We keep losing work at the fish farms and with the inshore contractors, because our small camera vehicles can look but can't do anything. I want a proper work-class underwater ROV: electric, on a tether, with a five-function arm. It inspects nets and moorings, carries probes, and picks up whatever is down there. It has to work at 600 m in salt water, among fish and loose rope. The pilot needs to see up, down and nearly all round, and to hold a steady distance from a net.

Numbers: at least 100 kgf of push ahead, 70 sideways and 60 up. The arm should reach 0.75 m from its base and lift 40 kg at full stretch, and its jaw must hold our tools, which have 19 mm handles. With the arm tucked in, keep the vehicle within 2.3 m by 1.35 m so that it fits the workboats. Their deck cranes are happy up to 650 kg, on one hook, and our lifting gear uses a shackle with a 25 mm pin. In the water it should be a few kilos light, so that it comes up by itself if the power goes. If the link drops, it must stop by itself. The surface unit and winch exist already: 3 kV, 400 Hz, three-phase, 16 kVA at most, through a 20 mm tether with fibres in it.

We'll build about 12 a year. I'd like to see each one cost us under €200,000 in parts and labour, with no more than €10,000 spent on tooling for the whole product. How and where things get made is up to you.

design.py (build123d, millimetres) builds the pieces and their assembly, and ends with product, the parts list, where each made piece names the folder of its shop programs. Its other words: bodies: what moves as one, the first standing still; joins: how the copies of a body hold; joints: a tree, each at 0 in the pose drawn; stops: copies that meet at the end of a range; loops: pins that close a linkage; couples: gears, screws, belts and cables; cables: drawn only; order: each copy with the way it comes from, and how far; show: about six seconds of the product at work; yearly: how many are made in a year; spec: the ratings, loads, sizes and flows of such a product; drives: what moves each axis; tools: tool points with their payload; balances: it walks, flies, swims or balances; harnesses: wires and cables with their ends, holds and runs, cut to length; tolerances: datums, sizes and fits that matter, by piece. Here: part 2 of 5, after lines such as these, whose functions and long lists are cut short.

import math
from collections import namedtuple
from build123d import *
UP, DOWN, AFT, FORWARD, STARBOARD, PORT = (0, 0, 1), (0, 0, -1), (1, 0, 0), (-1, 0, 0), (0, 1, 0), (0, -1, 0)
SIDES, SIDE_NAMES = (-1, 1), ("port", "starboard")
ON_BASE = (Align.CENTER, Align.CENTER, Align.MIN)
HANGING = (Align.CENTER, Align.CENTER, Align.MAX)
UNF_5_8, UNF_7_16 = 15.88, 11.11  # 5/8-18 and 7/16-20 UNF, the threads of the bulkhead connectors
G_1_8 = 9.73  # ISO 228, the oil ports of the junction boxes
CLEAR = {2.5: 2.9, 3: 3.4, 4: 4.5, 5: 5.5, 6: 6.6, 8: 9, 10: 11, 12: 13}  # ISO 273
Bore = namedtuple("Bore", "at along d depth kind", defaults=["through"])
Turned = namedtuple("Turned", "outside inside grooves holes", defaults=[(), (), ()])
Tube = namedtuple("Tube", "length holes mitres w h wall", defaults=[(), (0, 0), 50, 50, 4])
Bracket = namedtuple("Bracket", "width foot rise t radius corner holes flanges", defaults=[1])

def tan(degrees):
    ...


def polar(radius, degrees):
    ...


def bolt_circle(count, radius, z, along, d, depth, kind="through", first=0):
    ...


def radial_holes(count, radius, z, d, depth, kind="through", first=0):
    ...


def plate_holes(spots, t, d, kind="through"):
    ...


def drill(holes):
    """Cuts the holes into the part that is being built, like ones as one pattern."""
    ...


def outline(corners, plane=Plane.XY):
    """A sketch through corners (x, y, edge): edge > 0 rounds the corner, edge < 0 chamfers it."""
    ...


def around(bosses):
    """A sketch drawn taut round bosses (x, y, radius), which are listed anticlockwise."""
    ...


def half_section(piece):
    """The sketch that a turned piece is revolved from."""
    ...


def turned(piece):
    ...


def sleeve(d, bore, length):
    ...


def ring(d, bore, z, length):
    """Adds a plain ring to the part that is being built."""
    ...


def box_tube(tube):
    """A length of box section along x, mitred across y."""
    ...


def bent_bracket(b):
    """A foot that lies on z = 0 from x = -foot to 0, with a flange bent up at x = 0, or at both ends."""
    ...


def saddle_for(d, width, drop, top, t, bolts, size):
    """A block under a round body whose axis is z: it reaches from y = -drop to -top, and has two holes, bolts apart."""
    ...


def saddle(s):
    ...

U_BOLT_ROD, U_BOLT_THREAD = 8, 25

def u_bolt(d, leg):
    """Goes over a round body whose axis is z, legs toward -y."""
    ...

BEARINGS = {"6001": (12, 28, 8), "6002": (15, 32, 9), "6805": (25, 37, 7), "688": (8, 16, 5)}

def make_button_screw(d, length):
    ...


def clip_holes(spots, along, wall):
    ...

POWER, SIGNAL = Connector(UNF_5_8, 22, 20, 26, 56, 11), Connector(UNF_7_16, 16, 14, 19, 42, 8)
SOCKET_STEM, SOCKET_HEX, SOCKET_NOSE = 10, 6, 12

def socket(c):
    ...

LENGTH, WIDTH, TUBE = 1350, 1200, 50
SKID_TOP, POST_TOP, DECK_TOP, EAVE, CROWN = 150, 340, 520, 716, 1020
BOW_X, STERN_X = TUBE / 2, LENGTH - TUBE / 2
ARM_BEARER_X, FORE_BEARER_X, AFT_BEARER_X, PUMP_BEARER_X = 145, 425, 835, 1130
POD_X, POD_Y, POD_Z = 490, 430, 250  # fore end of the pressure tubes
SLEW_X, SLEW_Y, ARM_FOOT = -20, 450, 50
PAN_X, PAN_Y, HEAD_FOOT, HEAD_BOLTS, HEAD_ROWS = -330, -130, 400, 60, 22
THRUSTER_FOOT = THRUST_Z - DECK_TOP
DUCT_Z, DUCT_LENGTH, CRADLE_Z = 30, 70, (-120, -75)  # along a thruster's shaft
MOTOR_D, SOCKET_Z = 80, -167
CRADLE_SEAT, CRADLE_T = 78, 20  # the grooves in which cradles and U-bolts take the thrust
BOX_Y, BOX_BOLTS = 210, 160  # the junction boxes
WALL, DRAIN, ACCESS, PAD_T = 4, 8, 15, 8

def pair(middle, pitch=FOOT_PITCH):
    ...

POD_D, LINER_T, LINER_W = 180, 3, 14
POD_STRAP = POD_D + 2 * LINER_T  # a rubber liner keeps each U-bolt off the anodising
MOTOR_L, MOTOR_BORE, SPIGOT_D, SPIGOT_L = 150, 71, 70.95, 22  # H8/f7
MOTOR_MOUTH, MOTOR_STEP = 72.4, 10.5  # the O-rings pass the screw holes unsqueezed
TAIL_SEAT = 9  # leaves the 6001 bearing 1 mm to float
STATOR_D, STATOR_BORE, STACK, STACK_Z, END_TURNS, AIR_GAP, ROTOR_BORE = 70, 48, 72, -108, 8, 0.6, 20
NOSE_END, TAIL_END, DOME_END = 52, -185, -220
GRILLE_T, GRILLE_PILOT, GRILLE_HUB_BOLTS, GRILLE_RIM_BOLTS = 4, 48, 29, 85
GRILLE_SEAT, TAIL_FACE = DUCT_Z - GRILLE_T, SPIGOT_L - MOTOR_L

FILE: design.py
SEAL_Z, OIL_ROOM, SOCKET_SEAT, LEAD_WAY, LEAD_ANGLE = 44.5, 54, 37, 21, 162
HUB_Z, HUB_L, HUB_D, HUB_BORE, DRIVE_PIN_Z = 54, 30, 40, 12, 58
PROPELLER_D, PROPELLER_PITCH, BLADES, TIP_GAP, DUCT_D = 153, 125, 4, 1.5, 182
SPRING_SEAT, DOME_FLOOR, PLUNGER_Z, DOME_BOLTS, DOME_SEAT = -212, -208, -196, 35, -191
RETAINER_T, RETAINER_BOLTS = 2.5, 28
# DIN 471 15 x 1: a circlip leads the thrust ahead into the two bearings, as the shaft's shoulder does astern
CIRCLIP_GROOVE, CIRCLIP_SLOT, CIRCLIP_Z = 14.3, 1.1, 2 * BEARINGS["6002"][2] - SPIGOT_L
CIRCLIP_T, CIRCLIP_BACK, CIRCLIP_LUG, CIRCLIP_GAP, CIRCLIP_EYE = 1, 2.2, 3.6, 3.3, 1.7
MOTOR_EARTH = (-3, -19)  # the earth stud in the tail
BLEED_Z, BLEED_SEAT = 38, 20  # the bleed screw, just behind the shaft seal
PLUNGER_STEM, PLUNGER_TRAVEL, STOP_WASHER_T = 10, 10, 1
OUTLET_T, INLET_BARS, OUTLET_BARS = 2.5, (5, 6), (7, 2.5)  # count and width of the spokes, never in step with the blades

MOTOR_TUBE = Turned(
    [(MOTOR_D, -MOTOR_L, -0.3), (MOTOR_D, 0, -0.3)],
    [(MOTOR_MOUTH, -MOTOR_L, -0.5), (MOTOR_MOUTH, MOTOR_STEP + 0.5 - MOTOR_L), (MOTOR_BORE, MOTOR_STEP + 3 - MOTOR_L),
     (MOTOR_BORE, TAIL_FACE + 2), (STATOR_D - 3, TAIL_FACE + 2), (STATOR_D - 3, STACK_Z), (STATOR_D + 0.05, STACK_Z),
     (STATOR_D + 0.05, -SPIGOT_L - 4), (MOTOR_BORE, -SPIGOT_L - 2), (MOTOR_BORE, -MOTOR_STEP - 3), (MOTOR_MOUTH, -MOTOR_STEP - 0.5), (MOTOR_MOUTH, 0, -0.5)],
    [(CRADLE_SEAT, z - CRADLE_T / 2 - 0.2, CRADLE_T + 0.4) for z in CRADLE_Z],
    [h for z in (-7, 7 - MOTOR_L) for h in radial_holes(4, MOTOR_D / 2, z, CLEAR[4], 6, "sink", 45)])
MOTOR_BLEED = radial_holes(1, MOTOR_D / 2, BLEED_Z, 9, MOTOR_D / 2 - BLEED_SEAT, "flat", 180) + radial_holes(1, BLEED_SEAT, BLEED_Z, 4, 12, "tap through", 180)
MOTOR_NOSE = Turned(
    [(SPIGOT_D, -SPIGOT_L, -1), (SPIGOT_D, -MOTOR_STEP), (MOTOR_MOUTH - 0.1, -MOTOR_STEP, -0.3), (MOTOR_MOUTH - 0.1, 0),
     (MOTOR_D, 0), (MOTOR_D, 8, 20), (68, GRILLE_SEAT), (GRILLE_PILOT, GRILLE_SEAT), (GRILLE_PILOT, DUCT_Z + 2), (HUB_D, NOSE_END)],
    [(32, -SPIGOT_L, -0.5), (32, -4), (26, -4), (26, -2), (18, -2), (18, SEAL_Z), (26, SEAL_Z), (26, NOSE_END, -0.5)],  # two 6002 bearings, seal 15 x 26 x 7
    [(66, -19, 4)],
    radial_holes(4, MOTOR_MOUTH / 2, -7, 4, 8.5, "tap", 45) + bolt_circle(4, GRILLE_HUB_BOLTS, GRILLE_SEAT, DOWN, 4, 9, "tap", 45)
    + bolt_circle(4, RETAINER_BOLTS, -SPIGOT_L, UP, 3, 7, "tap") + MOTOR_BLEED)
BEARING_RETAINER_HOLES = bolt_circle(4, RETAINER_BOLTS, RETAINER_T, DOWN, CLEAR[3], RETAINER_T)
MOTOR_TAIL = Turned(
    [(MOTOR_D, TAIL_END, -0.3), (MOTOR_D, -MOTOR_L), (MOTOR_MOUTH - 0.1, -MOTOR_L), (MOTOR_MOUTH - 0.1, MOTOR_STEP - MOTOR_L, -0.3), (SPIGOT_D, MOTOR_STEP - MOTOR_L), (SPIGOT_D, TAIL_FACE, -1)],
    [(62, TAIL_END), (62, TAIL_END + 1.6), (OIL_ROOM, TAIL_END + 1.6), (OIL_ROOM, -MOTOR_L), (22, -MOTOR_L), (22, TAIL_FACE - TAIL_SEAT), (28, TAIL_FACE - TAIL_SEAT), (28, TAIL_FACE, -0.5)],  # 6001 bearing
    [(66, TAIL_FACE - 7, 4)],
    radial_holes(4, MOTOR_MOUTH / 2, 7 - MOTOR_L, 4, 8.5, "tap", 45) + bolt_circle(4, DOME_BOLTS, TAIL_END, UP, 4, 12, "tap", 45)
    + [Bore((*polar(LEAD_WAY, s * LEAD_ANGLE), TAIL_FACE), DOWN, 10, SPIGOT_L) for s in SIDES] + [Bore((*MOTOR_EARTH, -MOTOR_L), UP, 4, 8.5, "tap")]
    + radial_holes(1, MOTOR_D / 2, SOCKET_Z, 26, MOTOR_D / 2 - SOCKET_SEAT, "flat") + radial_holes(1, SOCKET_SEAT, SOCKET_Z, UNF_5_8, 13, "tap through")
    + radial_holes(1, MOTOR_D / 2, SOCKET_Z, 12, 1, "flat", 180) + radial_holes(1, MOTOR_D / 2 - 1, SOCKET_Z, 5, 13, "tap through", 180))  # oil filler
MOTOR_DOME = Turned(
    [(MOTOR_D, DOME_END, 28), (MOTOR_D, TAIL_END, -0.3)],
    [(PLUNGER_STEM + 0.2, DOME_END), (PLUNGER_STEM + 0.2, SPRING_SEAT, -0.5), (15.4, SPRING_SEAT), (15.4, DOME_FLOOR), (OIL_ROOM, DOME_FLOOR), (OIL_ROOM, TAIL_END, -0.5)],
    holes=bolt_circle(4, DOME_BOLTS, DOME_END, UP, 13, DOME_SEAT - DOME_END, "flat", 45) + bolt_circle(4, DOME_BOLTS, DOME_SEAT, UP, CLEAR[4], TAIL_END - DOME_SEAT, first=45)
    + bolt_circle(4, 11, DOME_END, UP, 3, DOME_FLOOR - DOME_END))  # vents
MOTOR_SHAFT = Turned(
    [(12.01, TAIL_FACE - 8, -0.5), (12.01, TAIL_FACE), (16, TAIL_FACE), (16, STACK_Z - 4), (ROTOR_BORE - 0.04, STACK_Z - 2), (ROTOR_BORE - 0.04, STACK_Z + STACK), (24, STACK_Z + STACK),
     (24, -28), (19, -28), (19, -SPIGOT_L), (15.01, -SPIGOT_L), (15.01, -3), (14.97, -2), (14.97, HUB_Z, -0.5), (HUB_BORE - 0.03, HUB_Z), (HUB_BORE - 0.03, HUB_Z + HUB_L - 0.5, -0.5)],
    grooves=[(CIRCLIP_GROOVE, CIRCLIP_Z, CIRCLIP_SLOT)],
    holes=[Bore((0, 0, HUB_Z + HUB_L - 0.5), DOWN, 6, 14, "tap"), Bore((HUB_BORE / 2, 0, DRIVE_PIN_Z), FORWARD, 4, HUB_BORE, "ream")])
PROPELLER_CONE = Turned([(HUB_D, 0), (HUB_D, 6, 15), (18, 24, 2)], [(CLEAR[6], 0), (CLEAR[6], 14), (11, 14), (11, 24)])
# A washer on the stem stops the plunger on the dome, with the stem still in its guide; the gap under it shows the reserve, 20 ml at 0.12 to 0.05 bar.
# To fill, a fork in that gap holds the plunger back; oil goes in at the tail, nose up, until the bleed runs clear; both screws are shut, and the fork is drawn.
PLUNGER_END = DOME_END - PLUNGER_TRAVEL - PLUNGER_Z
PLUNGER = Turned([(PLUNGER_STEM, PLUNGER_END, -0.5), (PLUNGER_STEM, -3), (44, -3), (44, 0, 1.5)], holes=[Bore((0, 0, PLUNGER_END), UP, 5, 12.5, "tap")])
PLUNGER_SPRING = dict(wire=1.2, outer=15, active_coils=5, free_length=30, fitted_length=PLUNGER_Z - 3 - SPRING_SEAT)
THROAT_D = PROPELLER_D + 2 * TIP_GAP
DUCT = Turned(
    [(DUCT_D, DUCT_Z, 3), (DUCT_D, DUCT_Z + 30, 300), (DUCT_D - 3, DUCT_Z + DUCT_LENGTH, 1)],
    [(THROAT_D + 7, DUCT_Z), (THROAT_D, DUCT_Z + 14, 50), (THROAT_D, DUCT_Z + 56, 80), (THROAT_D + 4, DUCT_Z + DUCT_LENGTH)],
    holes=bolt_circle(4, GRILLE_RIM_BOLTS, DUCT_Z, UP, 4, 11, "tap", 45) + bolt_circle(4, GRILLE_RIM_BOLTS, DUCT_Z + DUCT_LENGTH, DOWN, 4, 11, "tap", 45))
GRILLE_HOLES = [h for r in (GRILLE_HUB_BOLTS, GRILLE_RIM_BOLTS) for h in bolt_circle(4, r, GRILLE_T, DOWN, CLEAR[4], GRILLE_T, first=45)]
OUTLET_HOLES = bolt_circle(4, GRILLE_RIM_BOLTS, OUTLET_T, DOWN, CLEAR[4], OUTLET_T, first=45)
THRUSTER_CRADLE = saddle_for(CRADLE_SEAT, 112, THRUSTER_FOOT, 24, CRADLE_T, CRADLE_SEAT + U_BOLT_ROD, 8)
THRUSTER_U_LEG = THRUSTER_FOOT + PAD_T + 13
BLADE_ROWS = [(15, 20, 9), (35, 36, 6.5), (56, 52, 4.5), (PROPELLER_D / 2 + 1, 62, 3)]  # radius, chord, thickness
BLADE_ROOT, PIN_SLOT = 3, (30, 4.2, DRIVE_PIN_Z - HUB_Z + 2.5)  # full thrust bends the root by 16 MPa


def make_motor_tube():
    return turned(MOTOR_TUBE)


def make_motor_nose():
    return turned(MOTOR_NOSE)


def make_motor_tail():
    return turned(MOTOR_TAIL)


def make_motor_dome():
    return turned(MOTOR_DOME)


def make_motor_shaft():
    return turned(MOTOR_SHAFT)


def make_propeller_cone():
    return turned(PROPELLER_CONE)


def make_plunger():
    return turned(PLUNGER)


def make_stop_washer():
    with BuildPart() as washer:
        ring(15, 5.3, 0, STOP_WASHER_T)  # ISO 7093
    return washer.part


def make_duct():
    return turned(DUCT)


def make_bearing_retainer():
    with BuildPart() as retainer:
        ring(2 * RETAINER_BOLTS + 10, 28, 0, RETAINER_T)
        drill(BEARING_RETAINER_HOLES)
    return retainer.part


def make_shaft_circlip():
    root = CIRCLIP_GROOVE / 2
    with BuildPart() as circlip:
        with BuildSketch():
            with Locations((0, 0.2 * CIRCLIP_BACK)):
                Circle(root + 0.8 * CIRCLIP_BACK)  # the ring thins toward its lugs
            Rectangle(CIRCLIP_GAP + 2 * CIRCLIP_LUG, CIRCLIP_GROOVE, align=(Align.CENTER, Align.MAX))
            Circle(root + CIRCLIP_LUG, mode=Mode.INTERSECT)
            Circle(root, mode=Mode.SUBTRACT)
            Rectangle(CIRCLIP_GAP, CIRCLIP_GROOVE, align=(Align.CENTER, Align.MAX), mode=Mode.SUBTRACT)
            with Locations(*[polar(root + CIRCLIP_LUG / 2, a) for a in pair(-90, 45)]):
                Circle(CIRCLIP_EYE / 2, mode=Mode.SUBTRACT)
        extrude(amount=CIRCLIP_T)
    return circlip.part


def make_plunger_spring():
    with BuildPart() as spring:
        ring(PLUNGER_SPRING["outer"], PLUNGER_SPRING["outer"] - 2 * PLUNGER_SPRING["wire"], 0, PLUNGER_SPRING["fitted_length"])
    return spring.part


def make_diaphragm():
    return turned(Turned([(48, PLUNGER_Z), (52, TAIL_END - 0.2), (61, TAIL_END - 0.2), (61, TAIL_END + 1.8)], [(0, PLUNGER_Z), (0, PLUNGER_Z + 1), (46.4, PLUNGER_Z + 1), (50.6, TAIL_END + 1.8)]))


def grille(rings, bars, t, holes):
    """A rim and further rings (outer, inner radius), tied by spokes."""
    (count, width), root = bars, sum(rings[-1]) / 2
    with BuildPart() as part:
        with BuildSketch():
            for outer, inner in ((GRILLE_RIM_BOLTS + 5, GRILLE_RIM_BOLTS - 5), *rings):
                Circle(outer)
                Circle(inner, mode=Mode.SUBTRACT)
            with PolarLocations(root, count):
                Rectangle(GRILLE_RIM_BOLTS - root, width, align=(Align.MIN, Align.CENTER))
        extrude(amount=t)
        drill(holes)
    return part.part


def make_grille():
    """Carries the duct at the inlet; its hub lies in the lee of the motor's nose."""
    return grille([(58.5, 55.5), (GRILLE_HUB_BOLTS + 5.5, GRILLE_PILOT / 2 + 0.1)], INLET_BARS, GRILLE_T, GRILLE_HOLES)


def make_outlet_grille():
    return grille([(52.5, 50), (22.5, 20)], OUTLET_BARS, OUTLET_T, OUTLET_HOLES)


def propeller_blade(hand):
    with BuildPart() as blade:
        for radius, chord, thickness in BLADE_ROWS:
            with BuildSketch(Plane((radius, 0, HUB_L / 2), x_dir=(0, 2 * math.pi * radius, hand * PROPELLER_PITCH), z_dir=(1, 0, 0))):
                with BuildLine():
                    for s in SIDES:  # both edges alike, for the same thrust ahead and astern
                        x, y = s * chord * 2 / 3, s * thickness / 2
                        Bezier((0, y), (-x, y), (-x, -y), (0, -y))
                make_face()
        loft()
    return blade.part


def propeller(hand):
    blade = propeller_blade(hand)
    with BuildPart() as screw:
        with PolarLocations(0, BLADES):
            add(blade)
        Cylinder(PROPELLER_D / 2, HUB_L, rotation=(0, 0, 45), align=ON_BASE, mode=Mode.INTERSECT)
        Cylinder(HUB_D / 2, HUB_L, rotation=(0, 0, 45), align=ON_BASE)
        fillet(screw.edges(Select.NEW), BLADE_ROOT)
        Hole(HUB_BORE / 2)
        with BuildSketch():
            SlotOverall(*PIN_SLOT[:2])  # takes the drive pin
        extrude(amount=PIN_SLOT[2], mode=Mode.SUBTRACT)
    return screw.part


def make_right_propeller():
    return propeller(1)


def make_left_propeller():
    return propeller(-1)


def stator(d, bore, stack, turns, slots):
    with BuildPart() as part:
        ring(d, bore, 0, stack)
        ring(d - 4, bore + 3, -turns, stack + 2 * turns)  # potted windings
        with PolarLocations(bore / 2, slots):
            Box(2.4, 1.5, stack, align=ON_BASE, mode=Mode.SUBTRACT)
    return part.part


def rotor(d, bore, length, poles):
    with BuildPart() as part:
        ring(d, bore, 0, length)
        with PolarLocations(d / 2, poles):
            Box(4, 0.6, length, align=ON_BASE, mode=Mode.SUBTRACT)  # between the magnets
    return part.part


def make_thruster_stator():
    return stator(STATOR_D, STATOR_BORE, STACK, END_TURNS, 12)


def make_thruster_rotor():
    return rotor(STATOR_BORE - 2 * AIR_GAP, ROTOR_BORE, STACK, 10)


def shaft_seal(d, outer, width=7):
    """DIN 3760 A: the closed face lies on z = 0, the sprung lip faces the oil."""
    return turned(Turned([(outer, 0, -0.4), (outer, width, -0.4), (outer - 3, width), (outer - 3, 2), (d + 4, 2), (d + 5, width - 0.5)], [(d + 3, 0), (d + 2.8, 2), (d, 5), (d + 3, width - 0.5)]))


def make_thruster_seal():
    return shaft_seal(15, 26)


def make_thruster_cradle():
    return saddle(THRUSTER_CRADLE)


def make_thruster_u_bolt():
    return u_bolt(CRADLE_SEAT, THRUSTER_U_LEG)


# ======================================================================== pressure housings, dry, for 600 m; z is the axis, aft
POD_L, POD_BORE, POD_SEAL, POD_SPIGOT, POD_SPIGOT_L, POD_RECESS = 490, 160, 162, 161.94, 36, 126  # H8/f7
POD_NOSE_L, POD_CAP_T, POD_SCREW = 160, 22, 10
POD_RING, POD_GROOVE, POD_GROOVES = 156, 5, (21.5, 29.5)  # for 3.53 cord
POD_MOUTH, POD_STEP = 164, 14.5  # the O-rings pass the screw holes unsqueezed
SOCKET_CIRCLE = 50
POD_VENT = Bore((0, 21, POD_CAP_T), DOWN, UNF_7_16, POD_CAP_T, "tap through")  # for the vacuum test, and to let pressure off before opening
# Nose and cap each carry an anode on a masked seat; the tube is bonded to both by its screws, in masked countersinks
POD_ANODE_L = 30
NOSE_ANODE, CAP_ANODE = Bore((0, 0, -POD_NOSE_L), UP, 6, 11.5, "tap"), Bore((0, -10, POD_CAP_T), DOWN, 6, 11.5, "tap")
POWER_ANGLES, SIGNAL_ANGLES = (27, 69, 111, 153), (210, 240, 270, 300, 330)
TRAY_Z, TRAY_SCREW_Z, TRAY_T, TRAY_L, STANDOFF, BOARD_T = -14, 18, 4, 440, 8, 1.6
DRIVE_BOARD, DRIVE_BOARD_X = (290, 110), -235
CONTROL_BOARD, CONTROL_BOARD_X = (150, 104), -175
DRIVE_BOARD_HOLES = [(x, y) for x in (-140, 0, 140) for y in (-50, 50)]
CONTROL_BOARD_HOLES = [(x, y) for x in (-70, 45) for y in (-47, 47)]
EARTH_STUDS, LOCK_WASHER_T, LUG_T = [(-45, 44), (-76, 26), (-76, -24), (-76, -44)], 0.5, 1  # for the feed and the three thrusters
HEAT_PIPE, HEAT_PIPE_X, HEAT_PIPES = (300, 11, 3), -162, 22  # under the tray, from the power modules to the sea-cooled cap
LEAK_PROBE, LEAK_DROP = (24, 11, 6), 72  # on the tray guide, in the bilge
POWER_MODULES = [(x, 0) for x in (-100, -30, 40)]  # soldered under the drive board and screwed to the tray, which cools them
BRIDGE, BRIDGE_PITCH, BRIDGE_ROW, BRIDGE_ACCESS = (36, 21, 3.1), 32, 14.5, 6  # their case, screws, rows of leads, and the board's holes over the screws
BRIDGE_SCREWS = [(u, y) for x, y in POWER_MODULES for u in pair(x, BRIDGE_PITCH)]
MODULE_X, MODULE_Y, MODULE_BOLTS = -365, 29, [(x, y) for x in (-45, 45) for y in (-14, 14)]  # converter and multiplexer

POD_END = [(POD_MOUTH, 0, -1), (POD_MOUTH, POD_STEP + 0.5), (POD_SEAL, POD_STEP + 3.5), (POD_SEAL, POD_SPIGOT_L + 1), (POD_BORE, POD_SPIGOT_L + 3)]
POD_TUBE = Turned(
    [(POD_D, 0, -0.5), (POD_D, POD_L, -0.5)],
    POD_END + [(d, POD_L - z, *edge) for d, z, *edge in POD_END[::-1]],
    holes=[h for z in (POD_SCREW, POD_L - POD_SCREW) for h in radial_holes(6, POD_D / 2, z, CLEAR[6], 11, "sink", 30)])
POD_NOSE = Turned(
    [(POD_D, -POD_NOSE_L, 8), (POD_D, 0, -0.5), (POD_MOUTH - 0.2, 0), (POD_MOUTH - 0.2, POD_STEP, -0.5), (POD_SPIGOT, POD_STEP), (POD_SPIGOT, POD_SPIGOT_L, -1)],
    [(0, -POD_NOSE_L), (0, -100), (POD_RECESS, -100), (POD_RECESS, POD_SPIGOT_L, -1)],
    [(POD_RING, z - POD_GROOVE / 2, POD_GROOVE) for z in POD_GROOVES],
    radial_holes(6, POD_MOUTH / 2, POD_SCREW, 6, 10.5, "tap", 30) + [NOSE_ANODE])
POD_CAP = Turned(
    [(POD_SPIGOT, -POD_SPIGOT_L, -1), (POD_SPIGOT, -POD_STEP), (POD_MOUTH - 0.2, -POD_STEP, -0.5), (POD_MOUTH - 0.2, 0), (POD_D, 0, -0.5), (POD_D, POD_CAP_T, 4)],
    [(POD_RECESS, -POD_SPIGOT_L, -1), (POD_RECESS, 0), (0, 0), (0, POD_CAP_T)],
    [(POD_RING, -z - POD_GROOVE / 2, POD_GROOVE) for z in POD_GROOVES],
    radial_holes(6, POD_MOUTH / 2, -POD_SCREW, 6, 10.5, "tap", 30) + [POD_VENT, CAP_ANODE] + [Bore((x, TRAY_Z + TRAY_SCREW_Z, 0), UP, 5, 12, "tap") for x in pair(0)]
    + [Bore((*polar(SOCKET_CIRCLE, a), POD_CAP_T), DOWN, c.thread, POD_CAP_T, "tap through") for c, angles in ((POWER, POWER_ANGLES), (SIGNAL, SIGNAL_ANGLES)) for a in angles])
TRAY = Bracket(120, TRAY_L, 26, TRAY_T, 5, 4, [
    *[Bore((0, y, TRAY_SCREW_Z), FORWARD, CLEAR[5], TRAY_T) for y in pair(0)],
    *[Bore((-TRAY_L, y, TRAY_SCREW_Z), AFT, 4, TRAY_T, "tap through") for y in pair(0)],
    *plate_holes([(DRIVE_BOARD_X + x, y) for x, y in DRIVE_BOARD_HOLES + BRIDGE_SCREWS] + [(CONTROL_BOARD_X + x, y) for x, y in CONTROL_BOARD_HOLES]
                 + [(MODULE_X + x, s * MODULE_Y + y) for s in SIDES for x, y in MODULE_BOLTS], TRAY_T, 3, "tap through"),
    *plate_holes(EARTH_STUDS, TRAY_T, 4, "tap through")], 2)
TRAY_GUIDE_T, FAN_W, FAN_T, FAN_BORE, FAN_PITCH, FAN_RISE = 10, 60, 25, 57, 50, 43  # the fan carries the tray's heat to the tube
FAN_SCREWS = [(x, y) for x in pair(0, FAN_PITCH) for y in pair(0, FAN_PITCH)]
TRAY_GUIDE_HOLES = plate_holes([(x, TRAY_Z + TRAY_SCREW_Z) for x in pair(0)], TRAY_GUIDE_T, CLEAR[4]) + plate_holes([(x, FAN_RISE + y) for x, y in FAN_SCREWS], TRAY_GUIDE_T, 4, "tap through")
TRAY_GUIDE_HOLES += plate_holes([(0, -LEAK_DROP)], TRAY_GUIDE_T, 3, "tap through")
POD_CRADLE = saddle_for(POD_D, 222, POD_Z - SKID_TOP, 45, 40, POD_STRAP + U_BOLT_ROD, 8)
POD_U_LEG = POD_CRADLE.drop + TUBE + 13


def make_pod_tube():
    return turned(POD_TUBE)


def make_pod_nose():
    return turned(POD_NOSE)


def make_pod_cap():
    return turned(POD_CAP)


def make_tray():
    return bent_bracket(TRAY)


def make_tray_guide():
    with BuildPart() as guide:
        with BuildSketch():
            Circle(POD_BORE / 2 - 0.4)
            with Locations((0, FAN_RISE)):
                Circle(FAN_BORE / 2, mode=Mode.SUBTRACT)
            with Locations((0, -FAN_RISE)):
                SlotOverall(80, 40, mode=Mode.SUBTRACT)
        extrude(amount=TRAY_GUIDE_T)
        drill(TRAY_GUIDE_HOLES)
    return guide.part


def make_fan():
    with BuildPart() as fan:
        with BuildSketch():
            RectangleRounded(FAN_W, FAN_W, 5)
            Circle(FAN_BORE / 2, mode=Mode.SUBTRACT)
        extrude(amount=FAN_T)
        with PolarLocations(0, 2, 45, 180):
            Box(FAN_W, 3, 3, align=ON_BASE)
        Cylinder(14, FAN_T - 1, align=ON_BASE)
        with Locations((0, 0, 14)), PolarLocations(19, 7):
            Box(15, 17, 1, rotation=(60, 0, 0))  # the impeller is one piece with the frame
        drill(plate_holes(FAN_SCREWS, FAN_T, CLEAR[4]))
    return fan.part


def make_heat_pipe():
    with BuildPart() as pipe:
        with BuildSketch(Plane.YZ):
            with Locations((0, HEAT_PIPE[2] / 2)):
                SlotOverall(*HEAT_PIPE[1:])
        extrude(amount=HEAT_PIPE[0] / 2, both=True)
    return pipe.part


def make_leak_probe():
    with BuildPart() as probe:
        with BuildSketch():
            RectangleRounded(*LEAK_PROBE[:2], 3)
        extrude(amount=LEAK_PROBE[2])
        Hole(CLEAR[3] / 2)
    return probe.part


def make_vent_plug():
    with BuildPart() as vent:
        with BuildSketch():
            RegularPolygon(7, 6, major_radius=False)
        extrude(amount=SOCKET_HEX)
        Cylinder(UNF_7_16 / 2, SOCKET_STEM, align=HANGING)
    return vent.part


def circuit_board(size, holes, access=()):
    with BuildPart() as board:
        Box(*size, BOARD_T, align=ON_BASE)
        drill(plate_holes(holes, BOARD_T, 3.2) + plate_holes(access, BOARD_T, BRIDGE_ACCESS))
    return board.part


def make_drive_board():
    return circuit_board(DRIVE_BOARD, DRIVE_BOARD_HOLES, BRIDGE_SCREWS)


def make_control_board():
    return circuit_board(CONTROL_BOARD, CONTROL_BOARD_HOLES)


def make_earth_stud():
    return make_button_screw(4, 8)


def make_lock_washer():
    with BuildPart() as washer:
        ring(8, 4.3, 0, LOCK_WASHER_T)  # DIN 6798
    return washer.part


def make_standoff():
    with BuildPart() as standoff:
        with BuildSketch():
            RegularPolygon(2.75, 6, major_radius=False)
        extrude(amount=STANDOFF)
        Cylinder(1.5, TRAY_T, align=HANGING)
        drill([Bore((0, 0, STANDOFF), DOWN, 3, 6, "flat")])
    return standoff.part


def make_power_module():
    with BuildPart() as module:
        Box(*BRIDGE, align=ON_BASE)
        for s in SIDES:
            leads = [(9, 1.6), (BRIDGE_ROW + 0.25, 1.6), (BRIDGE_ROW + 0.25, STANDOFF), (BRIDGE_ROW - 0.25, STANDOFF), (BRIDGE_ROW - 0.25, 2.1), (9, 2.1)]
            extrude(outline([(s * y, z) for y, z in leads], Plane.YZ), amount=16.5, both=True)  # each row is one strip
        with BuildSketch():
            with Locations(*[(x, 0) for x in pair(0, BRIDGE[0])]):
                SlotCenterToCenter(BRIDGE[0] - BRIDGE_PITCH, CLEAR[3])
        extrude(amount=BRIDGE[2], mode=Mode.SUBTRACT)
    return module.part


MODULE_FLANGE = 4


def tray_module(height):
    with BuildPart() as module:
        Box(100, 52, MODULE_FLANGE, align=ON_BASE)
        Box(78, 52, height, align=ON_BASE)
        drill(plate_holes(MODULE_BOLTS, MODULE_FLANGE, CLEAR[3]))
    return module.part


def make_converter():
    return tray_module(26)


def make_multiplexer():
    return tray_module(24)


def make_pod_cradle():
    return saddle(POD_CRADLE)


def make_pod_u_bolt():
    return u_bolt(POD_STRAP, POD_U_LEG)


def make_strap_liner():
    with BuildPart() as liner:
        with BuildSketch(Plane.XZ) as channel:
            with Locations((POD_D / 2, 0)):
                Rectangle(LINER_T + 3, LINER_W, align=(Align.MIN, Align.CENTER))
            with Locations(((POD_STRAP + U_BOLT_ROD) / 2, 0)):
                Circle(U_BOLT_ROD / 2, mode=Mode.SUBTRACT)
        revolve(channel.sketch, Axis.Z, 180)
    return liner.part


def make_pod_anode():
    return turned(sleeve(32, CLEAR[6], POD_ANODE_L))


# ======================================================================== junction boxes, oil-filled; z runs aft from the face that carries the sockets
BOX, BOX_WALL, BOX_FLOOR, BOX_CORNER, BOX_LID_T = (250, 160, 65), 20, 12, 12, 8
BOX_ROOM = tuple(v - 2 * BOX_WALL for v in BOX[:2])
GASKET_W, GASKET_T, GASKET_SEAT = 8, 2, 1.6
JUNCTION_BOARD, JUNCTION_BOARD_Y, BOX_HEADER_Y = (200, 60), 20, -11
JUNCTION_BOARD_HOLES = [(x, y) for x in (-75, 75) for y in (-24, 20)]
BOX_SOCKETS = [Bore((29 * k, -38, 0), UP, UNF_7_16, BOX_FLOOR, "tap through") for k in range(-3, 4)]
BOX_MOUNTS = [Bore((x, s * BOX[1] / 2, BOW_X), (0, -s, 0), 8, 11, "tap") for s in SIDES for x in pair(0, BOX_BOLTS)]
LID_SCREWS = [p for s in SIDES for p in (*[(x, s * (BOX[1] / 2 - 6)) for x in (-96, -32, 32, 96)], *[(s * (BOX[0] / 2 - 6), y) for y in (-32, 32)])]
BOX_TAPS = [Bore((x, y, BOX[2]), DOWN, 5, 10, "tap") for x, y in LID_SCREWS] + [Bore((x, JUNCTION_BOARD_Y + y, BOX_FLOOR), DOWN, 3, 6, "tap") for x, y in JUNCTION_BOARD_HOLES]
BOX_PLUGS = plate_holes([(0, y) for y in pair(0, BOX_ROOM[1] - 6)], BOX_LID_T, 5, "tap through")  # oil goes in at the lower one until the upper one runs free of air
BOX_PORT = plate_holes([(0, 0)], BOX_LID_T, G_1_8, "tap through")  # ISO 1179-1: a bonded seal lies on the flat face
BOX_LID_HOLES = BOX_PORT + BOX_PLUGS + plate_holes(LID_SCREWS, BOX_LID_T, CLEAR[5])


def box_room(beyond=0):
    with BuildSketch() as room:
        RectangleRounded(*[v + 2 * beyond for v in BOX_ROOM], BOX_CORNER + beyond)
    return room.sketch


def make_junction_box():
    with BuildPart() as box:
        with BuildSketch():
            RectangleRounded(*BOX[:2], BOX_CORNER)
        extrude(amount=BOX[2])
        extrude(Pos(0, 0, BOX[2]) * box_room(), amount=BOX_FLOOR - BOX[2], mode=Mode.SUBTRACT)
        extrude(Pos(0, 0, BOX[2]) * box_room(GASKET_W), amount=-GASKET_SEAT, mode=Mode.SUBTRACT)
        drill(BOX_SOCKETS + BOX_MOUNTS + BOX_TAPS)
    return box.part

def make_box_lid():
    with BuildPart() as lid:
        with BuildSketch():
            RectangleRounded(*BOX[:2], BOX_CORNER)
        extrude(amount=BOX_LID_T)
        drill(BOX_LID_HOLES)
    return lid.part


def make_box_gasket():
    with BuildPart() as gasket:
        extrude(box_room(GASKET_W - 0.3), amount=GASKET_T)
        extrude(box_room(0.7), amount=GASKET_T, mode=Mode.SUBTRACT)
    return gasket.part


def make_junction_board():
    return circuit_board(JUNCTION_BOARD, JUNCTION_BOARD_HOLES)


JIC_FLATS, JIC_BORE, SWIVEL_GAP, HOSE_END_L = 14, 4.4, 2, 34  # JIC size 4
SWIVEL_THREAD = Bore((0, 0, 0), UP, UNF_7_16, SOCKET_NOSE - SWIVEL_GAP, "flat")
TEE_BRANCHES = [((0, 0, 26), out, UNF_7_16, 22) for out in (UP, AFT)]


def make_hose_adapter():
    with BuildPart() as adapter:
        add(socket(SIGNAL._replace(thread=G_1_8, flats=17, lock=UNF_7_16)))
        Hole(JIC_BORE / 2)
    return adapter.part


def swivel_nut():
    """Draws a fitting onto the other's cone, which is drawn flat"""
    with BuildSketch() as nut:
        RegularPolygon(JIC_FLATS / 2, 6, major_radius=False)
    extrude(nut.sketch, amount=15)


def make_hose_end():
    with BuildPart() as fitting:
        swivel_nut()
        Cylinder(4.5, HOSE_END_L, align=ON_BASE)
        Hole(1.5)
        drill([SWIVEL_THREAD])
    return fitting.part


def make_hose_tee():
    at, out, _, length = TEE_BRANCHES[1]
    with BuildPart() as tee:
        swivel_nut()
        Cylinder(5, at[2], align=ON_BASE)
        with Locations(at):
            Box(17, JIC_FLATS, 17)
        add_glands(TEE_BRANCHES)
        Hole(JIC_BORE / 2)
        drill([SWIVEL_THREAD, Bore(at, out, 4, length)])
    return tee.part


# ======================================================================== pan and tilt: two like rotators, oil-filled; z = 0 is the circular spline's seat, the output is at -z
ROTATOR_D, ROTATOR_BORE, ROTATOR_SPIGOT, ROTATOR_BOLTS, ROTATOR_MOUNT = 80, 62, 61.95, 35.5, 24
GEAR_FACE, GEAR_TOP, LID_Z, LID_TOP, LID_SEAT = -57, 16, 64, 76, 68
SPLINE_D, SPLINE_W, SPLINE_BOLTS, CUP_END, CUP_BOSS, CUP_BOLTS = 60, 6.5, 27, -21.4, 3.6, 9.5  # strain wave set, size 17
FLANGE_Z, FLANGE_T, FLANGE_BOLTS, FLANGE_SCREWS, FLANGE_SEAT = -67, 8, 19.5, 8, -61.5
SERVO_STACK_Z, SERVO_BOARD_Z, SERVO_BOARD_D, SERVO_BOARD_BOLTS = 31, 45, 61, 27.5
SERVO_LEAD_D, SERVO_LEAD_Y = 7, 21
OIL_PORT_Z, OIL_PORT_SEAT, OIL_WAYS, LID_BLEED = -20, 38, 19, 15.5
# A rotator is filled lid up: oil rises from the filler through the oil ways until the bleed runs clear; with the bleed shut, it charges the compensator.
ROTATOR_FILLER = radial_holes(1, ROTATOR_D / 2, OIL_PORT_Z, 9, 3.5, "flat", 180) + radial_holes(1, ROTATOR_D / 2 - 3.5, OIL_PORT_Z, 4, 14, "tap through", 180)
ROTATOR_BLEED = bolt_circle(1, LID_BLEED, LID_TOP, DOWN, 9, 3.5, "flat", 45) + bolt_circle(1, LID_BLEED, LID_TOP - 3.5, DOWN, 4, 6.5, "tap through", 45)
# A pin in the driven plate meets a pin in the housing at each end of travel. At power-up the drive creeps to one of them, and counts motor turns from there.
TRAVEL, STOP_PIN, STOP_CIRCLE, STOP_DEPTH, STOP_LEAD = {"pan": 170, "tilt": 90}, 6, 34.5, 11, 10  # STOP_LEAD: degrees between two pins that touch
STOP_HOLES = {(name, s): Bore((*polar(STOP_CIRCLE, (90 - s * (end + STOP_LEAD)) % 360), GEAR_FACE), UP, STOP_PIN, STOP_DEPTH, "ream blind") for name, end in TRAVEL.items() for s in SIDES}
SHAFT_END = -47.8
CUP_BORE, CUP_PLAY = 11, 0.04  # the cup's room on its pilot and on each dowel
FLANGE_DOWELS = bolt_circle(3, FLANGE_SCREWS, SHAFT_END, UP, 4, 6, "ream blind", 90)  # dowels carry the torque from cup to shaft to flange
CUP_DOWELS, CUP_SCREWS = bolt_circle(3, CUP_BOLTS, CUP_END, DOWN, 3, 4.5, "ream blind", 30), bolt_circle(6, CUP_BOLTS, CUP_END, DOWN, 3, 7.5, "tap")

GEAR_HOUSING = Turned(
    [(ROTATOR_D, GEAR_FACE, 2), (ROTATOR_D, GEAR_TOP, -0.3)],
    [(40, GEAR_FACE, -0.5), (40, -49.5), (37.02, -49.5, -0.5), (37.02, -40.95), (33, -40.95), (33, -37), (37.02, -37), (37.02, -29, -0.5), (46, -29), (46, 0),  # seal 28 x 40 x 7, two 6805 bearings
     (SPLINE_D, 0), (SPLINE_D, 5), (ROTATOR_BORE, 6), (ROTATOR_BORE, GEAR_TOP, -0.8)],
    holes=[*dict.fromkeys(STOP_HOLES.values())] + bolt_circle(6, SPLINE_BOLTS, 0, DOWN, 3, 7, "tap") + bolt_circle(4, ROTATOR_BOLTS, GEAR_TOP, DOWN, 4, 10, "tap", 45)
    + radial_holes(1, ROTATOR_D / 2, OIL_PORT_Z, 20, ROTATOR_D / 2 - OIL_PORT_SEAT, "flat") + radial_holes(1, OIL_PORT_SEAT, OIL_PORT_Z, UNF_7_16, 16.5, "tap through") + ROTATOR_FILLER)
SERVO_HOUSING = Turned(
    [(ROTATOR_SPIGOT, 10, -0.5), (ROTATOR_SPIGOT, GEAR_TOP), (ROTATOR_D, GEAR_TOP, -0.3), (ROTATOR_D, LID_Z, -0.3)],
    [(24, 10), (24, 13), (16.02, 13, -0.3), (16.02, 18.05), (13, 18.05), (13, 20), (16.02, 20), (16.02, 25, -0.3), (47.5, 25), (47.5, SERVO_STACK_Z),  # two 688 bearings
     (50.05, SERVO_STACK_Z), (50.05, SERVO_BOARD_Z, -0.3), (ROTATOR_BORE, SERVO_BOARD_Z), (ROTATOR_BORE, LID_Z, -0.8)],
    [(59, 11.7, 2.65)],
    [h for z, way in ((LID_Z, DOWN), (GEAR_TOP, UP)) for h in bolt_circle(4, ROTATOR_BOLTS, z, way, CLEAR[4], (LID_Z - GEAR_TOP) / 2, first=45)]
    + bolt_circle(2, SERVO_BOARD_BOLTS, SERVO_BOARD_Z, DOWN, 2.5, 6, "tap") + bolt_circle(4, OIL_WAYS, 10, UP, 5, 15))
ROTATOR_LID = Turned(
    [(ROTATOR_SPIGOT, LID_Z - 6, -0.5), (ROTATOR_SPIGOT, LID_Z), (ROTATOR_D, LID_Z, -0.3), (ROTATOR_D, LID_TOP)],
    [(54, LID_Z - 6), (54, LID_Z - 2), (36, LID_Z - 2), (36, LID_Z + 2), (0, LID_Z + 2), (0, LID_TOP)],
    [(59, LID_Z - 4.35, 2.65)],
    bolt_circle(4, ROTATOR_BOLTS, LID_TOP, DOWN, 7.4, LID_TOP - LID_SEAT, "flat", 45) + bolt_circle(4, ROTATOR_BOLTS, LID_SEAT, DOWN, CLEAR[4], LID_SEAT - LID_Z, first=45)
    + bolt_circle(4, ROTATOR_MOUNT, LID_TOP, DOWN, 5, 9.3, "tap") + [Bore((0, 0, LID_TOP), DOWN, UNF_7_16, SOCKET_STEM, "tap through")] + ROTATOR_BLEED)
OUTPUT_SHAFT = Turned(
    [(25.005, SHAFT_END, -0.5), (25.005, -30), (28.5, -30), (28.5, CUP_END, -0.5), (CUP_BORE - CUP_PLAY, CUP_END), (CUP_BORE - CUP_PLAY, CUP_END + 3, -0.3)],
    [(6, SHAFT_END), (6, -43), (0, -43), (0, CUP_END + 3)],
    holes=CUP_SCREWS + bolt_circle(3, FLANGE_SCREWS, SHAFT_END, UP, 4, 11.5, "tap", 30) + FLANGE_DOWELS + CUP_DOWELS)
OUTPUT_FLANGE = Turned(
    [(50, FLANGE_Z, -0.5), (50, FLANGE_Z + FLANGE_T, -0.5), (28, FLANGE_Z + FLANGE_T), (28, -48, -0.5), (5.95, -48), (5.95, -44, -0.3)],
    holes=bolt_circle(3, FLANGE_SCREWS, FLANGE_Z, UP, 8, FLANGE_SEAT - FLANGE_Z, "flat", 30) + bolt_circle(3, FLANGE_SCREWS, FLANGE_SEAT, UP, CLEAR[4], 13.5, first=30)
    + bolt_circle(4, FLANGE_BOLTS, FLANGE_Z, UP, 5, FLANGE_T, "tap through", 45) + [Bore((*h.at[:2], -48), DOWN, h.d + 0.03, 7, h.kind) for h in FLANGE_DOWELS])
SERVO_SHAFT = Turned(
    [(7.99, 0, -0.3), (7.99, 12), (8.004, 12.5), (8.004, 25), (10.4, 25), (10.4, 27), (29, 27), (29, 29), (25.96, 29), (25.96, 41, -0.5)],
    [(0, 0), (0, 39), (6.1, 39), (6.1, 41)])
GENERATOR_SPACER = Turned([(10.4, 0), (10.4, 1.9)], [(8.1, 0), (8.1, 1.9)])
# Inner rings sit on k5 seats with a spacer between them, so that no clamping force passes the balls; outer rings slide into G7 bores on retaining compound
OUTPUT_SPACER, ROTOR_SPACER = sleeve(28.5, 25.1, 4), Turned([(10.4, 0), (10.4, 2)], [(8.1, 0), (8.1, 2)])


def make_gear_housing():
    return turned(GEAR_HOUSING)


def make_servo_housing():
    return turned(SERVO_HOUSING)


def make_rotator_lid():
    return turned(ROTATOR_LID)


def make_output_shaft():
    return turned(OUTPUT_SHAFT)


def make_output_flange():
    return turned(OUTPUT_FLANGE)


def make_servo_shaft():
    return turned(SERVO_SHAFT)


def make_generator_spacer():
    return turned(GENERATOR_SPACER)


def make_output_spacer():
    return turned(OUTPUT_SPACER)


def make_rotor_spacer():
    return turned(ROTOR_SPACER)


def make_circular_spline():
    return turned(Turned([(SPLINE_D - 0.02, 0, -0.6), (SPLINE_D - 0.02, SPLINE_W)], [(43.3, 0), (43.3, SPLINE_W)], holes=bolt_circle(12, SPLINE_BOLTS, 0, UP, 3.5, SPLINE_W)))


def make_flexspline():
    return turned(Turned(
        [(27.2, CUP_END), (27.2, CUP_END + 0.3), (42.4, CUP_END + 0.3, 2), (42.4, -0.5), (42.9, 0), (42.9, SPLINE_W)],
        [(CUP_BORE, CUP_END), (CUP_BORE, CUP_END + CUP_BOSS), (27.2, CUP_END + CUP_BOSS), (27.2, CUP_END + 0.8), (41.3, CUP_END + 0.8, 1.5), (41.3, SPLINE_W)],
        holes=bolt_circle(6, CUP_BOLTS, CUP_END, UP, 3.5, CUP_BOSS) + [Bore(h.at, UP, h.d + CUP_PLAY, CUP_BOSS) for h in CUP_DOWELS]))


GENERATOR_SCREWS = [h for a in (0, 90) for h in radial_holes(1, 9.4, 8.3, 3, 5.8, "tap through", a)]


def make_wave_generator():
    return turned(Turned([(41, 0, -0.3), (41, 6.2), (18.8, 6.2), (18.8, 11.1)], [(8, 0), (8, 11.1)], holes=GENERATOR_SCREWS))


def make_servo_stator():
    return stator(50, 35, 8, 4, 18)


def make_servo_rotor():
    return rotor(33.8, 26, 12, 20)


def make_rotator_seal():
    return shaft_seal(28, 40)


def make_rotator_compensator():
    with BuildPart() as compensator:
        add(socket(SIGNAL))
        revolve(half_section(Turned([(30, SOCKET_HEX, -1), (30, SOCKET_HEX + 24, 5)])), Axis.Z)
        drill([Bore((0, 0, -SOCKET_STEM), UP, 4, SOCKET_STEM, "flat"), Bore((0, 0, SOCKET_HEX + 24), DOWN, 4, 3, "flat")])
    return compensator.part


def make_encoder_magnet():
    with BuildPart() as magnet:
        Cylinder(3, 3, align=ON_BASE)
    return magnet.part


def make_servo_board():
    with BuildPart() as board:
        Cylinder(SERVO_BOARD_D / 2, BOARD_T, align=ON_BASE)
        drill(bolt_circle(2, SERVO_BOARD_BOLTS, 0, UP, 2.7, BOARD_T) + plate_holes([(0, SERVO_LEAD_Y)], BOARD_T, SERVO_LEAD_D))
    return board.part


HEAD_T, YOKE_T, TILT_RISE, YOKE_BACK, CAMERA_DROP, CAMERA_FEET = 8, 5, 53, 65, 95, 104
HEAD_BRACKET = Bracket(100, 50 - PAN_X, DECK_TOP - 1 - HEAD_FOOT + HEAD_T, HEAD_T, 12, 10, [
    *clip_holes([(-190, 10, 0)], UP, HEAD_T), *plate_holes([(PAN_X, 0)], HEAD_T, 26), *plate_holes([(PAN_X + x, y) for x, y in (polar(ROTATOR_MOUNT, 90 * k) for k in range(4))], HEAD_T, CLEAR[5]),
    *[Bore((-HEAD_T, y, z), AFT, CLEAR[8], HEAD_T) for y in pair(0, HEAD_BOLTS) for z in pair(DECK_TOP - TUBE / 2 - HEAD_FOOT + HEAD_T, HEAD_ROWS)]])
RIB_T, RIB_TOP, RIB_DROP, RIB_KNEE = 6, 20, 20, -120  # the ribs stay under the cameras' sweep as far as the knee
TILT_YOKE = Bracket(80, YOKE_BACK + YOKE_T + 35, TILT_RISE + 62, YOKE_T, 7, 30, [
    *plate_holes([(x - YOKE_BACK - YOKE_T, y) for x, y in (polar(FLANGE_BOLTS, 45 + 90 * k) for k in range(4))], YOKE_T, CLEAR[5]),
    Bore((0, 0, TILT_RISE), FORWARD, 26, YOKE_T), *[Bore((0, y, TILT_RISE + z), FORWARD, CLEAR[5], YOKE_T) for y, z in (polar(ROTATOR_MOUNT, 90 * k) for k in range(4))],
    *clip_holes([(-YOKE_T, 0, TILT_RISE + 52)], AFT, YOKE_T), *plate_holes([(STOP_CIRCLE - YOKE_BACK - YOKE_T, 0)], YOKE_T, STOP_PIN, "ream")])
CAMERA_PLATE_HOLES = bolt_circle(4, FLANGE_BOLTS, YOKE_T, DOWN, CLEAR[5], YOKE_T, first=45) + plate_holes([(x, y) for x in pair(0, CAMERA_FEET) for y in (0, -CAMERA_DROP)], YOKE_T, CLEAR[6])
CAMERA_PLATE_HOLES += plate_holes([(0, STOP_CIRCLE)], YOKE_T, STOP_PIN, "ream") + clip_holes([(0, 50, 0)], UP, YOKE_T)


def make_head_bracket():
    return bent_bracket(HEAD_BRACKET)


def make_head_rib():
    tip, top = HEAD_BRACKET.corner - HEAD_BRACKET.foot, HEAD_BRACKET.rise - HEAD_BRACKET.corner
    with BuildPart() as rib:
        extrude(outline([(-1, -RIB_DROP, 6), (-1, top), (-16, top, 6), (RIB_KNEE, RIB_TOP, 30), (tip, RIB_TOP, 6), (tip, -6, 6), (RIB_KNEE, -RIB_DROP, 200)]), amount=RIB_T)
    return rib.part


def make_tilt_yoke():
    return bent_bracket(TILT_YOKE)


def make_camera_plate():
    x = CAMERA_FEET / 2
    with BuildPart() as plate:
        extrude(around([(-x, -CAMERA_DROP, 15), (x, -CAMERA_DROP, 15), (x, 0, 15), (*CAMERA_PLATE_HOLES[-1].at[:2], 10), (-x, 0, 15)]), amount=YOKE_T)
        with BuildSketch():
            with Locations((0, -0.62 * CAMERA_DROP)):
                RectangleRounded(70, 44, 10)
        extrude(amount=YOKE_T, mode=Mode.SUBTRACT)
        drill(CAMERA_PLATE_HOLES)
    return plate.part


# ======================================================================== arm: plates lie in x, y, pins along z
SLEW_LINK, SHOULDER_RISE, UPPER_ARM, FOREARM, JAW = 150, 50, 300, 420, 130
SLEW_POSE, SHOULDER_POSE, ELBOW_POSE = 33, 42, 0  # inboard, up, up
INNER, OUTER, LINK_T, SIDE_T, TRUSS_T = 56, 92, 10, 12, 4  # clear widths between the inner and the outer plates
PIN, PIN_PILOT, BUSH_D, BUSH_FLANGE, EYE_D, EYE_W, END_PLAY = 22, 16, 25, 1, 36, 22, 0.25  # a stalled ram bends the longest pin by 150 MPa
EYE_SPAN = EYE_W + 2 * BUSH_FLANGE  # each ram eye runs on two flanged bushes
RAM_BORE, RAM_ROD, RAM_D, RAM_CLOSED, RAM_STROKE, RAM_BARREL = 25, 12, 32, 175, 90, 153
RAM_PORTS = [(46, 24, z) for z in pair(0, 11)]  # the first is drilled to the cap end, the second feeds the rod end by the transfer pipe
RAM_FLOOR, RAM_PISTON, RAM_GALLERY, RAM_PIPE, RAM_PIPE_D = 24, 15, 16, (13, 15), 6
RAM_GLAND = RAM_FLOOR + RAM_PISTON + RAM_STROKE
BANJO_NECK = 18
SLEW_CRANK, SLEW_ANCHOR = polar(49, 80), (-220, 0)
WEB_X, WEB_L, WEB_GAP = -112, 70, 108  # two webs box the slew plates in against the arm's tilting moment
SHOULDER_ANCHOR, SHOULDER_CRANK = polar(62, -66), (221, 35)
ELBOW_ANCHOR, ELBOW_CRANK = (92, -82), polar(55, -38)
YOKE_FACE, ARM_FLANGE, ARM_FLANGE_Z = 62, (128, 130), 13
WRIST_RISE, WRIST_BACK, WRIST_FRONT, WRIST_NOSE, PALM_L, PALM_H, PALM_W = 15, 85, 235, 264, 24, 72, 31
WRIST_SCREWS = [(x, y) for x in (95, 160, 225) for y in (-20, 20)]
WRIST_PORTS = [(115, INNER / 2 + 6, z) for z in (-18, -6, 6, 18)]
FINGER_T, FINGER_PIVOT, FINGER_TIE, JAW_PIN, JAW_STROKE, NOTCH_X, NOTCH_D, PALM_T = 5, (30, 26), (72, 32), 21, 18, 85, 19, 4
JAW_ROD, JAW_DOWEL, JAW_EYE_D, JAW_EYE_T = 12, 8, 24, 8  # the rod's eye runs between the inner finger plates
JAW_FLARE, JAW_FLARE_R, JAW_NOSE_R, JAW_FLATS_X, JAW_FLATS_R = (2, 12), 4, 10, 3, 3  # from the palm's face, with the jaw shut
PALM_SCREWS = [(-PALM_L / 2, s * 24) for s in SIDES]
TRUSS_CLIP, FOREARM_CLIP = (110, 24), (18, 53)
UPPER_ARM_PINS = [(0, 0), ELBOW_ANCHOR, (UPPER_ARM, 0), SHOULDER_CRANK]
ARM_PLATE_T, ARM_BOX_AT, ARM_BOX_ANGLE = 6, (190, -24), 16
ARM_BOX = Tube(OUTER, [Bore((OUTER / 2, s * 50, 0), (0, -s, 0), DRAIN, 6) for s in SIDES], w=100, h=25)

SLEW_PLATE_HOLES = plate_holes([(0, 0), SLEW_ANCHOR], LINK_T, PIN, "ream") + plate_holes([(SLEW_X - x, y) for x in (BOW_X, ARM_BEARER_X) for y in pair(0, ARM_FOOT)], LINK_T, 10, "tap through")
SLEW_PLATE_HOLES += clip_holes([(x, y, LINK_T) for x, y in ((-57, 15), (-28, -22), (-190, -20))], DOWN, LINK_T)
YOKE_PLATE_HOLES = plate_holes([(0, 0)], LINK_T, BUSH_D, "ream") + plate_holes([SLEW_CRANK], LINK_T, PIN, "ream")
ARM_FLANGE_HOLES = plate_holes([(x, y) for x in (-53, 53) for y in (-23, 49)], LINK_T, CLEAR[8])
SHOULDER_CHEEK_HOLES = plate_holes([(0, 0)], LINK_T, BUSH_D, "ream") + plate_holes([SHOULDER_ANCHOR], LINK_T, PIN, "ream")
ARM_PLATE_HOLES = plate_holes(UPPER_ARM_PINS, ARM_PLATE_T, PIN, "ream")
ARM_SIDE_HOLES = plate_holes(UPPER_ARM_PINS, SIDE_T, PIN) + plate_holes([TRUSS_CLIP], SIDE_T, CLEAR[6])
ARM_TRUSS_HOLES = plate_holes(UPPER_ARM_PINS, TRUSS_T, PIN_PILOT, "ream") + clip_holes([(*TRUSS_CLIP, TRUSS_T)], DOWN, TRUSS_T)
FOREARM_PLATE_HOLES = plate_holes([(0, 0)], LINK_T, BUSH_D, "ream") + plate_holes([ELBOW_CRANK], LINK_T, PIN, "ream") + plate_holes([(x, WRIST_RISE + y) for x, y in WRIST_SCREWS], LINK_T, CLEAR[6])
FOREARM_PLATE_HOLES += clip_holes([(*FOREARM_CLIP, 0)], UP, LINK_T)
PALM_PLATE_HOLES = plate_holes(PALM_SCREWS + [(FINGER_PIVOT[0], s * FINGER_PIVOT[1]) for s in SIDES], PALM_T, CLEAR[6])
FINGER_HOLES = plate_holes([FINGER_PIVOT], FINGER_T, 12, "ream") + plate_holes([FINGER_TIE], FINGER_T, CLEAR[6])


def stay_pin(width):
    """Passes through plates and sides, so wide overall; its end screws clamp the trusses against its shoulders."""
    end = width / 2 + TRUSS_T - 0.5
    half = [(PIN - 0.05, width / 2, -0.5), (PIN_PILOT - 0.03, width / 2), (PIN_PILOT - 0.03, end, -0.5)]
    return Turned([(d, -z, *edge) for d, z, *edge in half[::-1]] + half, holes=[Bore((0, 0, s * end), (0, 0, -s), 8, 20, "tap") for s in SIDES])


def plain_pin(clear):
    """Passes through two welded plates, so far apart."""
    return Turned([(PIN - 0.05, s * (clear / 2 + LINK_T), -0.5) for s in SIDES], holes=[Bore((0, 0, s * (clear / 2 + LINK_T)), (0, 0, -s), 8, 17, "tap") for s in SIDES])


TRUSS_GAP = OUTER + 2 * (ARM_PLATE_T + SIDE_T)
BASE_PIN, CRANK_PIN, ARM_PIN = plain_pin(OUTER), plain_pin(INNER), stay_pin(TRUSS_GAP)
PIVOT_SPACER = sleeve(PIN + 10, PIN + 0.5, (OUTER - INNER) / 2 - LINK_T - BUSH_FLANGE - END_PLAY)
SHORT_SPACER = sleeve(PIN + 6, PIN + 0.5, (INNER - EYE_SPAN) / 2 - END_PLAY)
LONG_SPACER = sleeve(PIN + 6, PIN + 0.5, (OUTER - EYE_SPAN) / 2 - END_PLAY)
FINGER_PIN, NARROW_TIE, WIDE_TIE = sleeve(11.95, CLEAR[6], PALM_W), sleeve(14, CLEAR[6], 9), sleeve(14, CLEAR[6], 20)


def make_base_pin():
    return turned(BASE_PIN)


def make_arm_pin():
    return turned(ARM_PIN)


def make_crank_pin():
    return turned(CRANK_PIN)


def make_pivot_spacer():
    return turned(PIVOT_SPACER)


def make_short_spacer():
    return turned(SHORT_SPACER)


def make_long_spacer():
    return turned(LONG_SPACER)


def make_finger_pin():
    return turned(FINGER_PIN)


def make_narrow_tie():
    return turned(NARROW_TIE)


def make_wide_tie():
    return turned(WIDE_TIE)


def make_slew_plate():
    (back, front), y = pair(WEB_X, WEB_L), (WEB_GAP + LINK_T) / 2
    with BuildPart() as plate:
        extrude(around([(0, 0, 28), (front, y, 14), (back, y, 14), (*SLEW_ANCHOR, 24), (back, -y, 14), (front, -y, 14)]), amount=LINK_T)
        extrude(outline([(-66, -24, 6), (-66, 24, 6), (-110, 34, 10), (-146, 24, 6), (-146, -24, 6), (-110, -34, 10)]), amount=LINK_T, mode=Mode.SUBTRACT)
        drill(SLEW_PLATE_HOLES)
    return plate.part


def make_slew_web():
    with BuildPart() as web:
        Box(WEB_L, OUTER, LINK_T, align=ON_BASE)
    return web.part


def make_yoke_plate():
    with BuildPart() as plate:
        extrude(around([(0, 0, 24), (YOKE_FACE, -38, 0), (YOKE_FACE, 38, 0), (*SLEW_CRANK, 20)]), amount=LINK_T)
        drill(YOKE_PLATE_HOLES)
    return plate.part


def make_arm_flange():
    with BuildPart() as flange:
        with BuildSketch():
            RectangleRounded(*ARM_FLANGE, 10)
        extrude(amount=LINK_T)
        drill(ARM_FLANGE_HOLES)
    return flange.part


def make_shoulder_cheek():
    back = YOKE_FACE + 2 * LINK_T - SLEW_LINK
    with BuildPart() as cheek:
        extrude(around([(back, 20, 0), (back, -92, 0), (*SHOULDER_ANCHOR, 20), (0, 0, 24)]), amount=LINK_T)
        drill(SHOULDER_CHEEK_HOLES)
    return cheek.part


def make_arm_plate():
    with BuildPart() as plate:
        extrude(around([(*p, 24) for p in UPPER_ARM_PINS]), amount=ARM_PLATE_T)
        drill(ARM_PLATE_HOLES)
    return plate.part


def make_arm_box():
    return box_tube(ARM_BOX)


def make_arm_side():
    with BuildPart() as side:
        extrude(around([(*p, 26) for p in UPPER_ARM_PINS]), amount=SIDE_T)
        drill(ARM_SIDE_HOLES)
    return side.part


def make_arm_truss():
    with BuildPart() as truss:
        extrude(around([(*p, 17) for p in UPPER_ARM_PINS]), amount=TRUSS_T)
        for window in ([(14, -2), (82, -66), (98, 18)], [(111, 12), (100, -64), (112, -76), (196, -43)], [(124, 21), (204, -31), (211, 16), (201, 32)], [(217, -34), (284, -6), (237, 28), (223, 16)]):
            extrude(outline([(*p, 3) for p in window]), amount=TRUSS_T, mode=Mode.SUBTRACT)
        drill(ARM_TRUSS_HOLES)
    return truss.part


def make_forearm_plate():
    low, high = pair(WRIST_RISE, INNER + 4)
    with BuildPart() as plate:
        extrude(outline([(-22, -14, 18), (44, -60, 20), (82, low, 15), (WRIST_FRONT, low, 4), (WRIST_FRONT, high, 4), (70, high, 20), (45, 62, 15), (0, 62, 10), (-22, 36, 15)]), amount=LINK_T)
        with BuildSketch():
            with Locations((45, WRIST_RISE + 8), (127, WRIST_RISE), (193, WRIST_RISE)):
                RectangleRounded(40, 36, 6)
        extrude(amount=LINK_T, mode=Mode.SUBTRACT)
        drill(FOREARM_PLATE_HOLES)
    return plate.part


def make_palm_plate():
    x, y = FINGER_PIVOT
    with BuildPart() as plate:
        extrude(around([(*PALM_SCREWS[1], 11), (*PALM_SCREWS[0], 11), (x, -y, 14), (x, y, 14)]), amount=PALM_T)
        drill(PALM_PLATE_HOLES)
    return plate.part


FINGER_SLOT = math.degrees(math.atan2(FINGER_PIVOT[1], FINGER_PIVOT[0] - JAW_PIN))
# The fingers meet a 19 mm handle before they are shut, with the piston still off its floor: each presses on it with 660 N. Shut, the notch is 13 across.
JAW_POSE = 3
FINGER_SWING = Pos(FINGER_PIVOT) * Rot(0, 0, JAW_POSE) * Pos(-Vector(FINGER_PIVOT))
JAW_SPARE = FINGER_PIVOT[0] - JAW_PIN - FINGER_PIVOT[1] / tan(FINGER_SLOT + JAW_POSE)


def make_finger():
    with BuildPart() as finger:
        extrude(outline([(7, -8, 8), (28, -15, 8), (42, 10, 6), (62, 0), (JAW, 0), (JAW, 6, 3), (104, 36, 30), (72, 48, 30), (22, 39, 12)]), amount=FINGER_T)
        with BuildSketch():
            with Locations(FINGER_SWING.inverse() * Pos(NOTCH_X, 0) * Rot(0, 0, -125) * Pos(5, 0)):
                SlotCenterToCenter(10, NOTCH_D)  # takes a tool's 19 mm handle or a rope
            with Locations(Pos(JAW_PIN, 0) * Rot(0, 0, FINGER_SLOT) * Pos(0.8, 0)):
                SlotCenterToCenter(3, 8.2)
        extrude(amount=FINGER_T, mode=Mode.SUBTRACT)
        drill(FINGER_HOLES)
    return finger.part


def make_pivot_bush():
    return turned(Turned([(BUSH_D, -LINK_T, -0.4), (BUSH_D, 0), (BUSH_D + 7, 0), (BUSH_D + 7, BUSH_FLANGE)], [(PIN, -LINK_T), (PIN, BUSH_FLANGE)]))


PIN_WASHER_T = 2


def make_pin_washer():
    with BuildPart() as washer:
        ring(30, 8.4, 0, PIN_WASHER_T)
    return washer.part


CLAMP_WASHER_T = 1.6


def make_clamp_washer():
    with BuildPart() as washer:
        ring(18, 6.4, 0, CLAMP_WASHER_T)  # ISO 7093
    return washer.part


def banjos(ports):
    """Adds banjo fittings that stand along y and lead their hoses toward -x."""
    with Locations(*ports):
        Cylinder(5, 10, rotation=(90, 0, 0), align=ON_BASE)
        Cylinder(5, 4.5, rotation=(90, 0, 0), align=HANGING)
        Cylinder(3.8, BANJO_NECK, rotation=(0, -90, 0), align=ON_BASE)
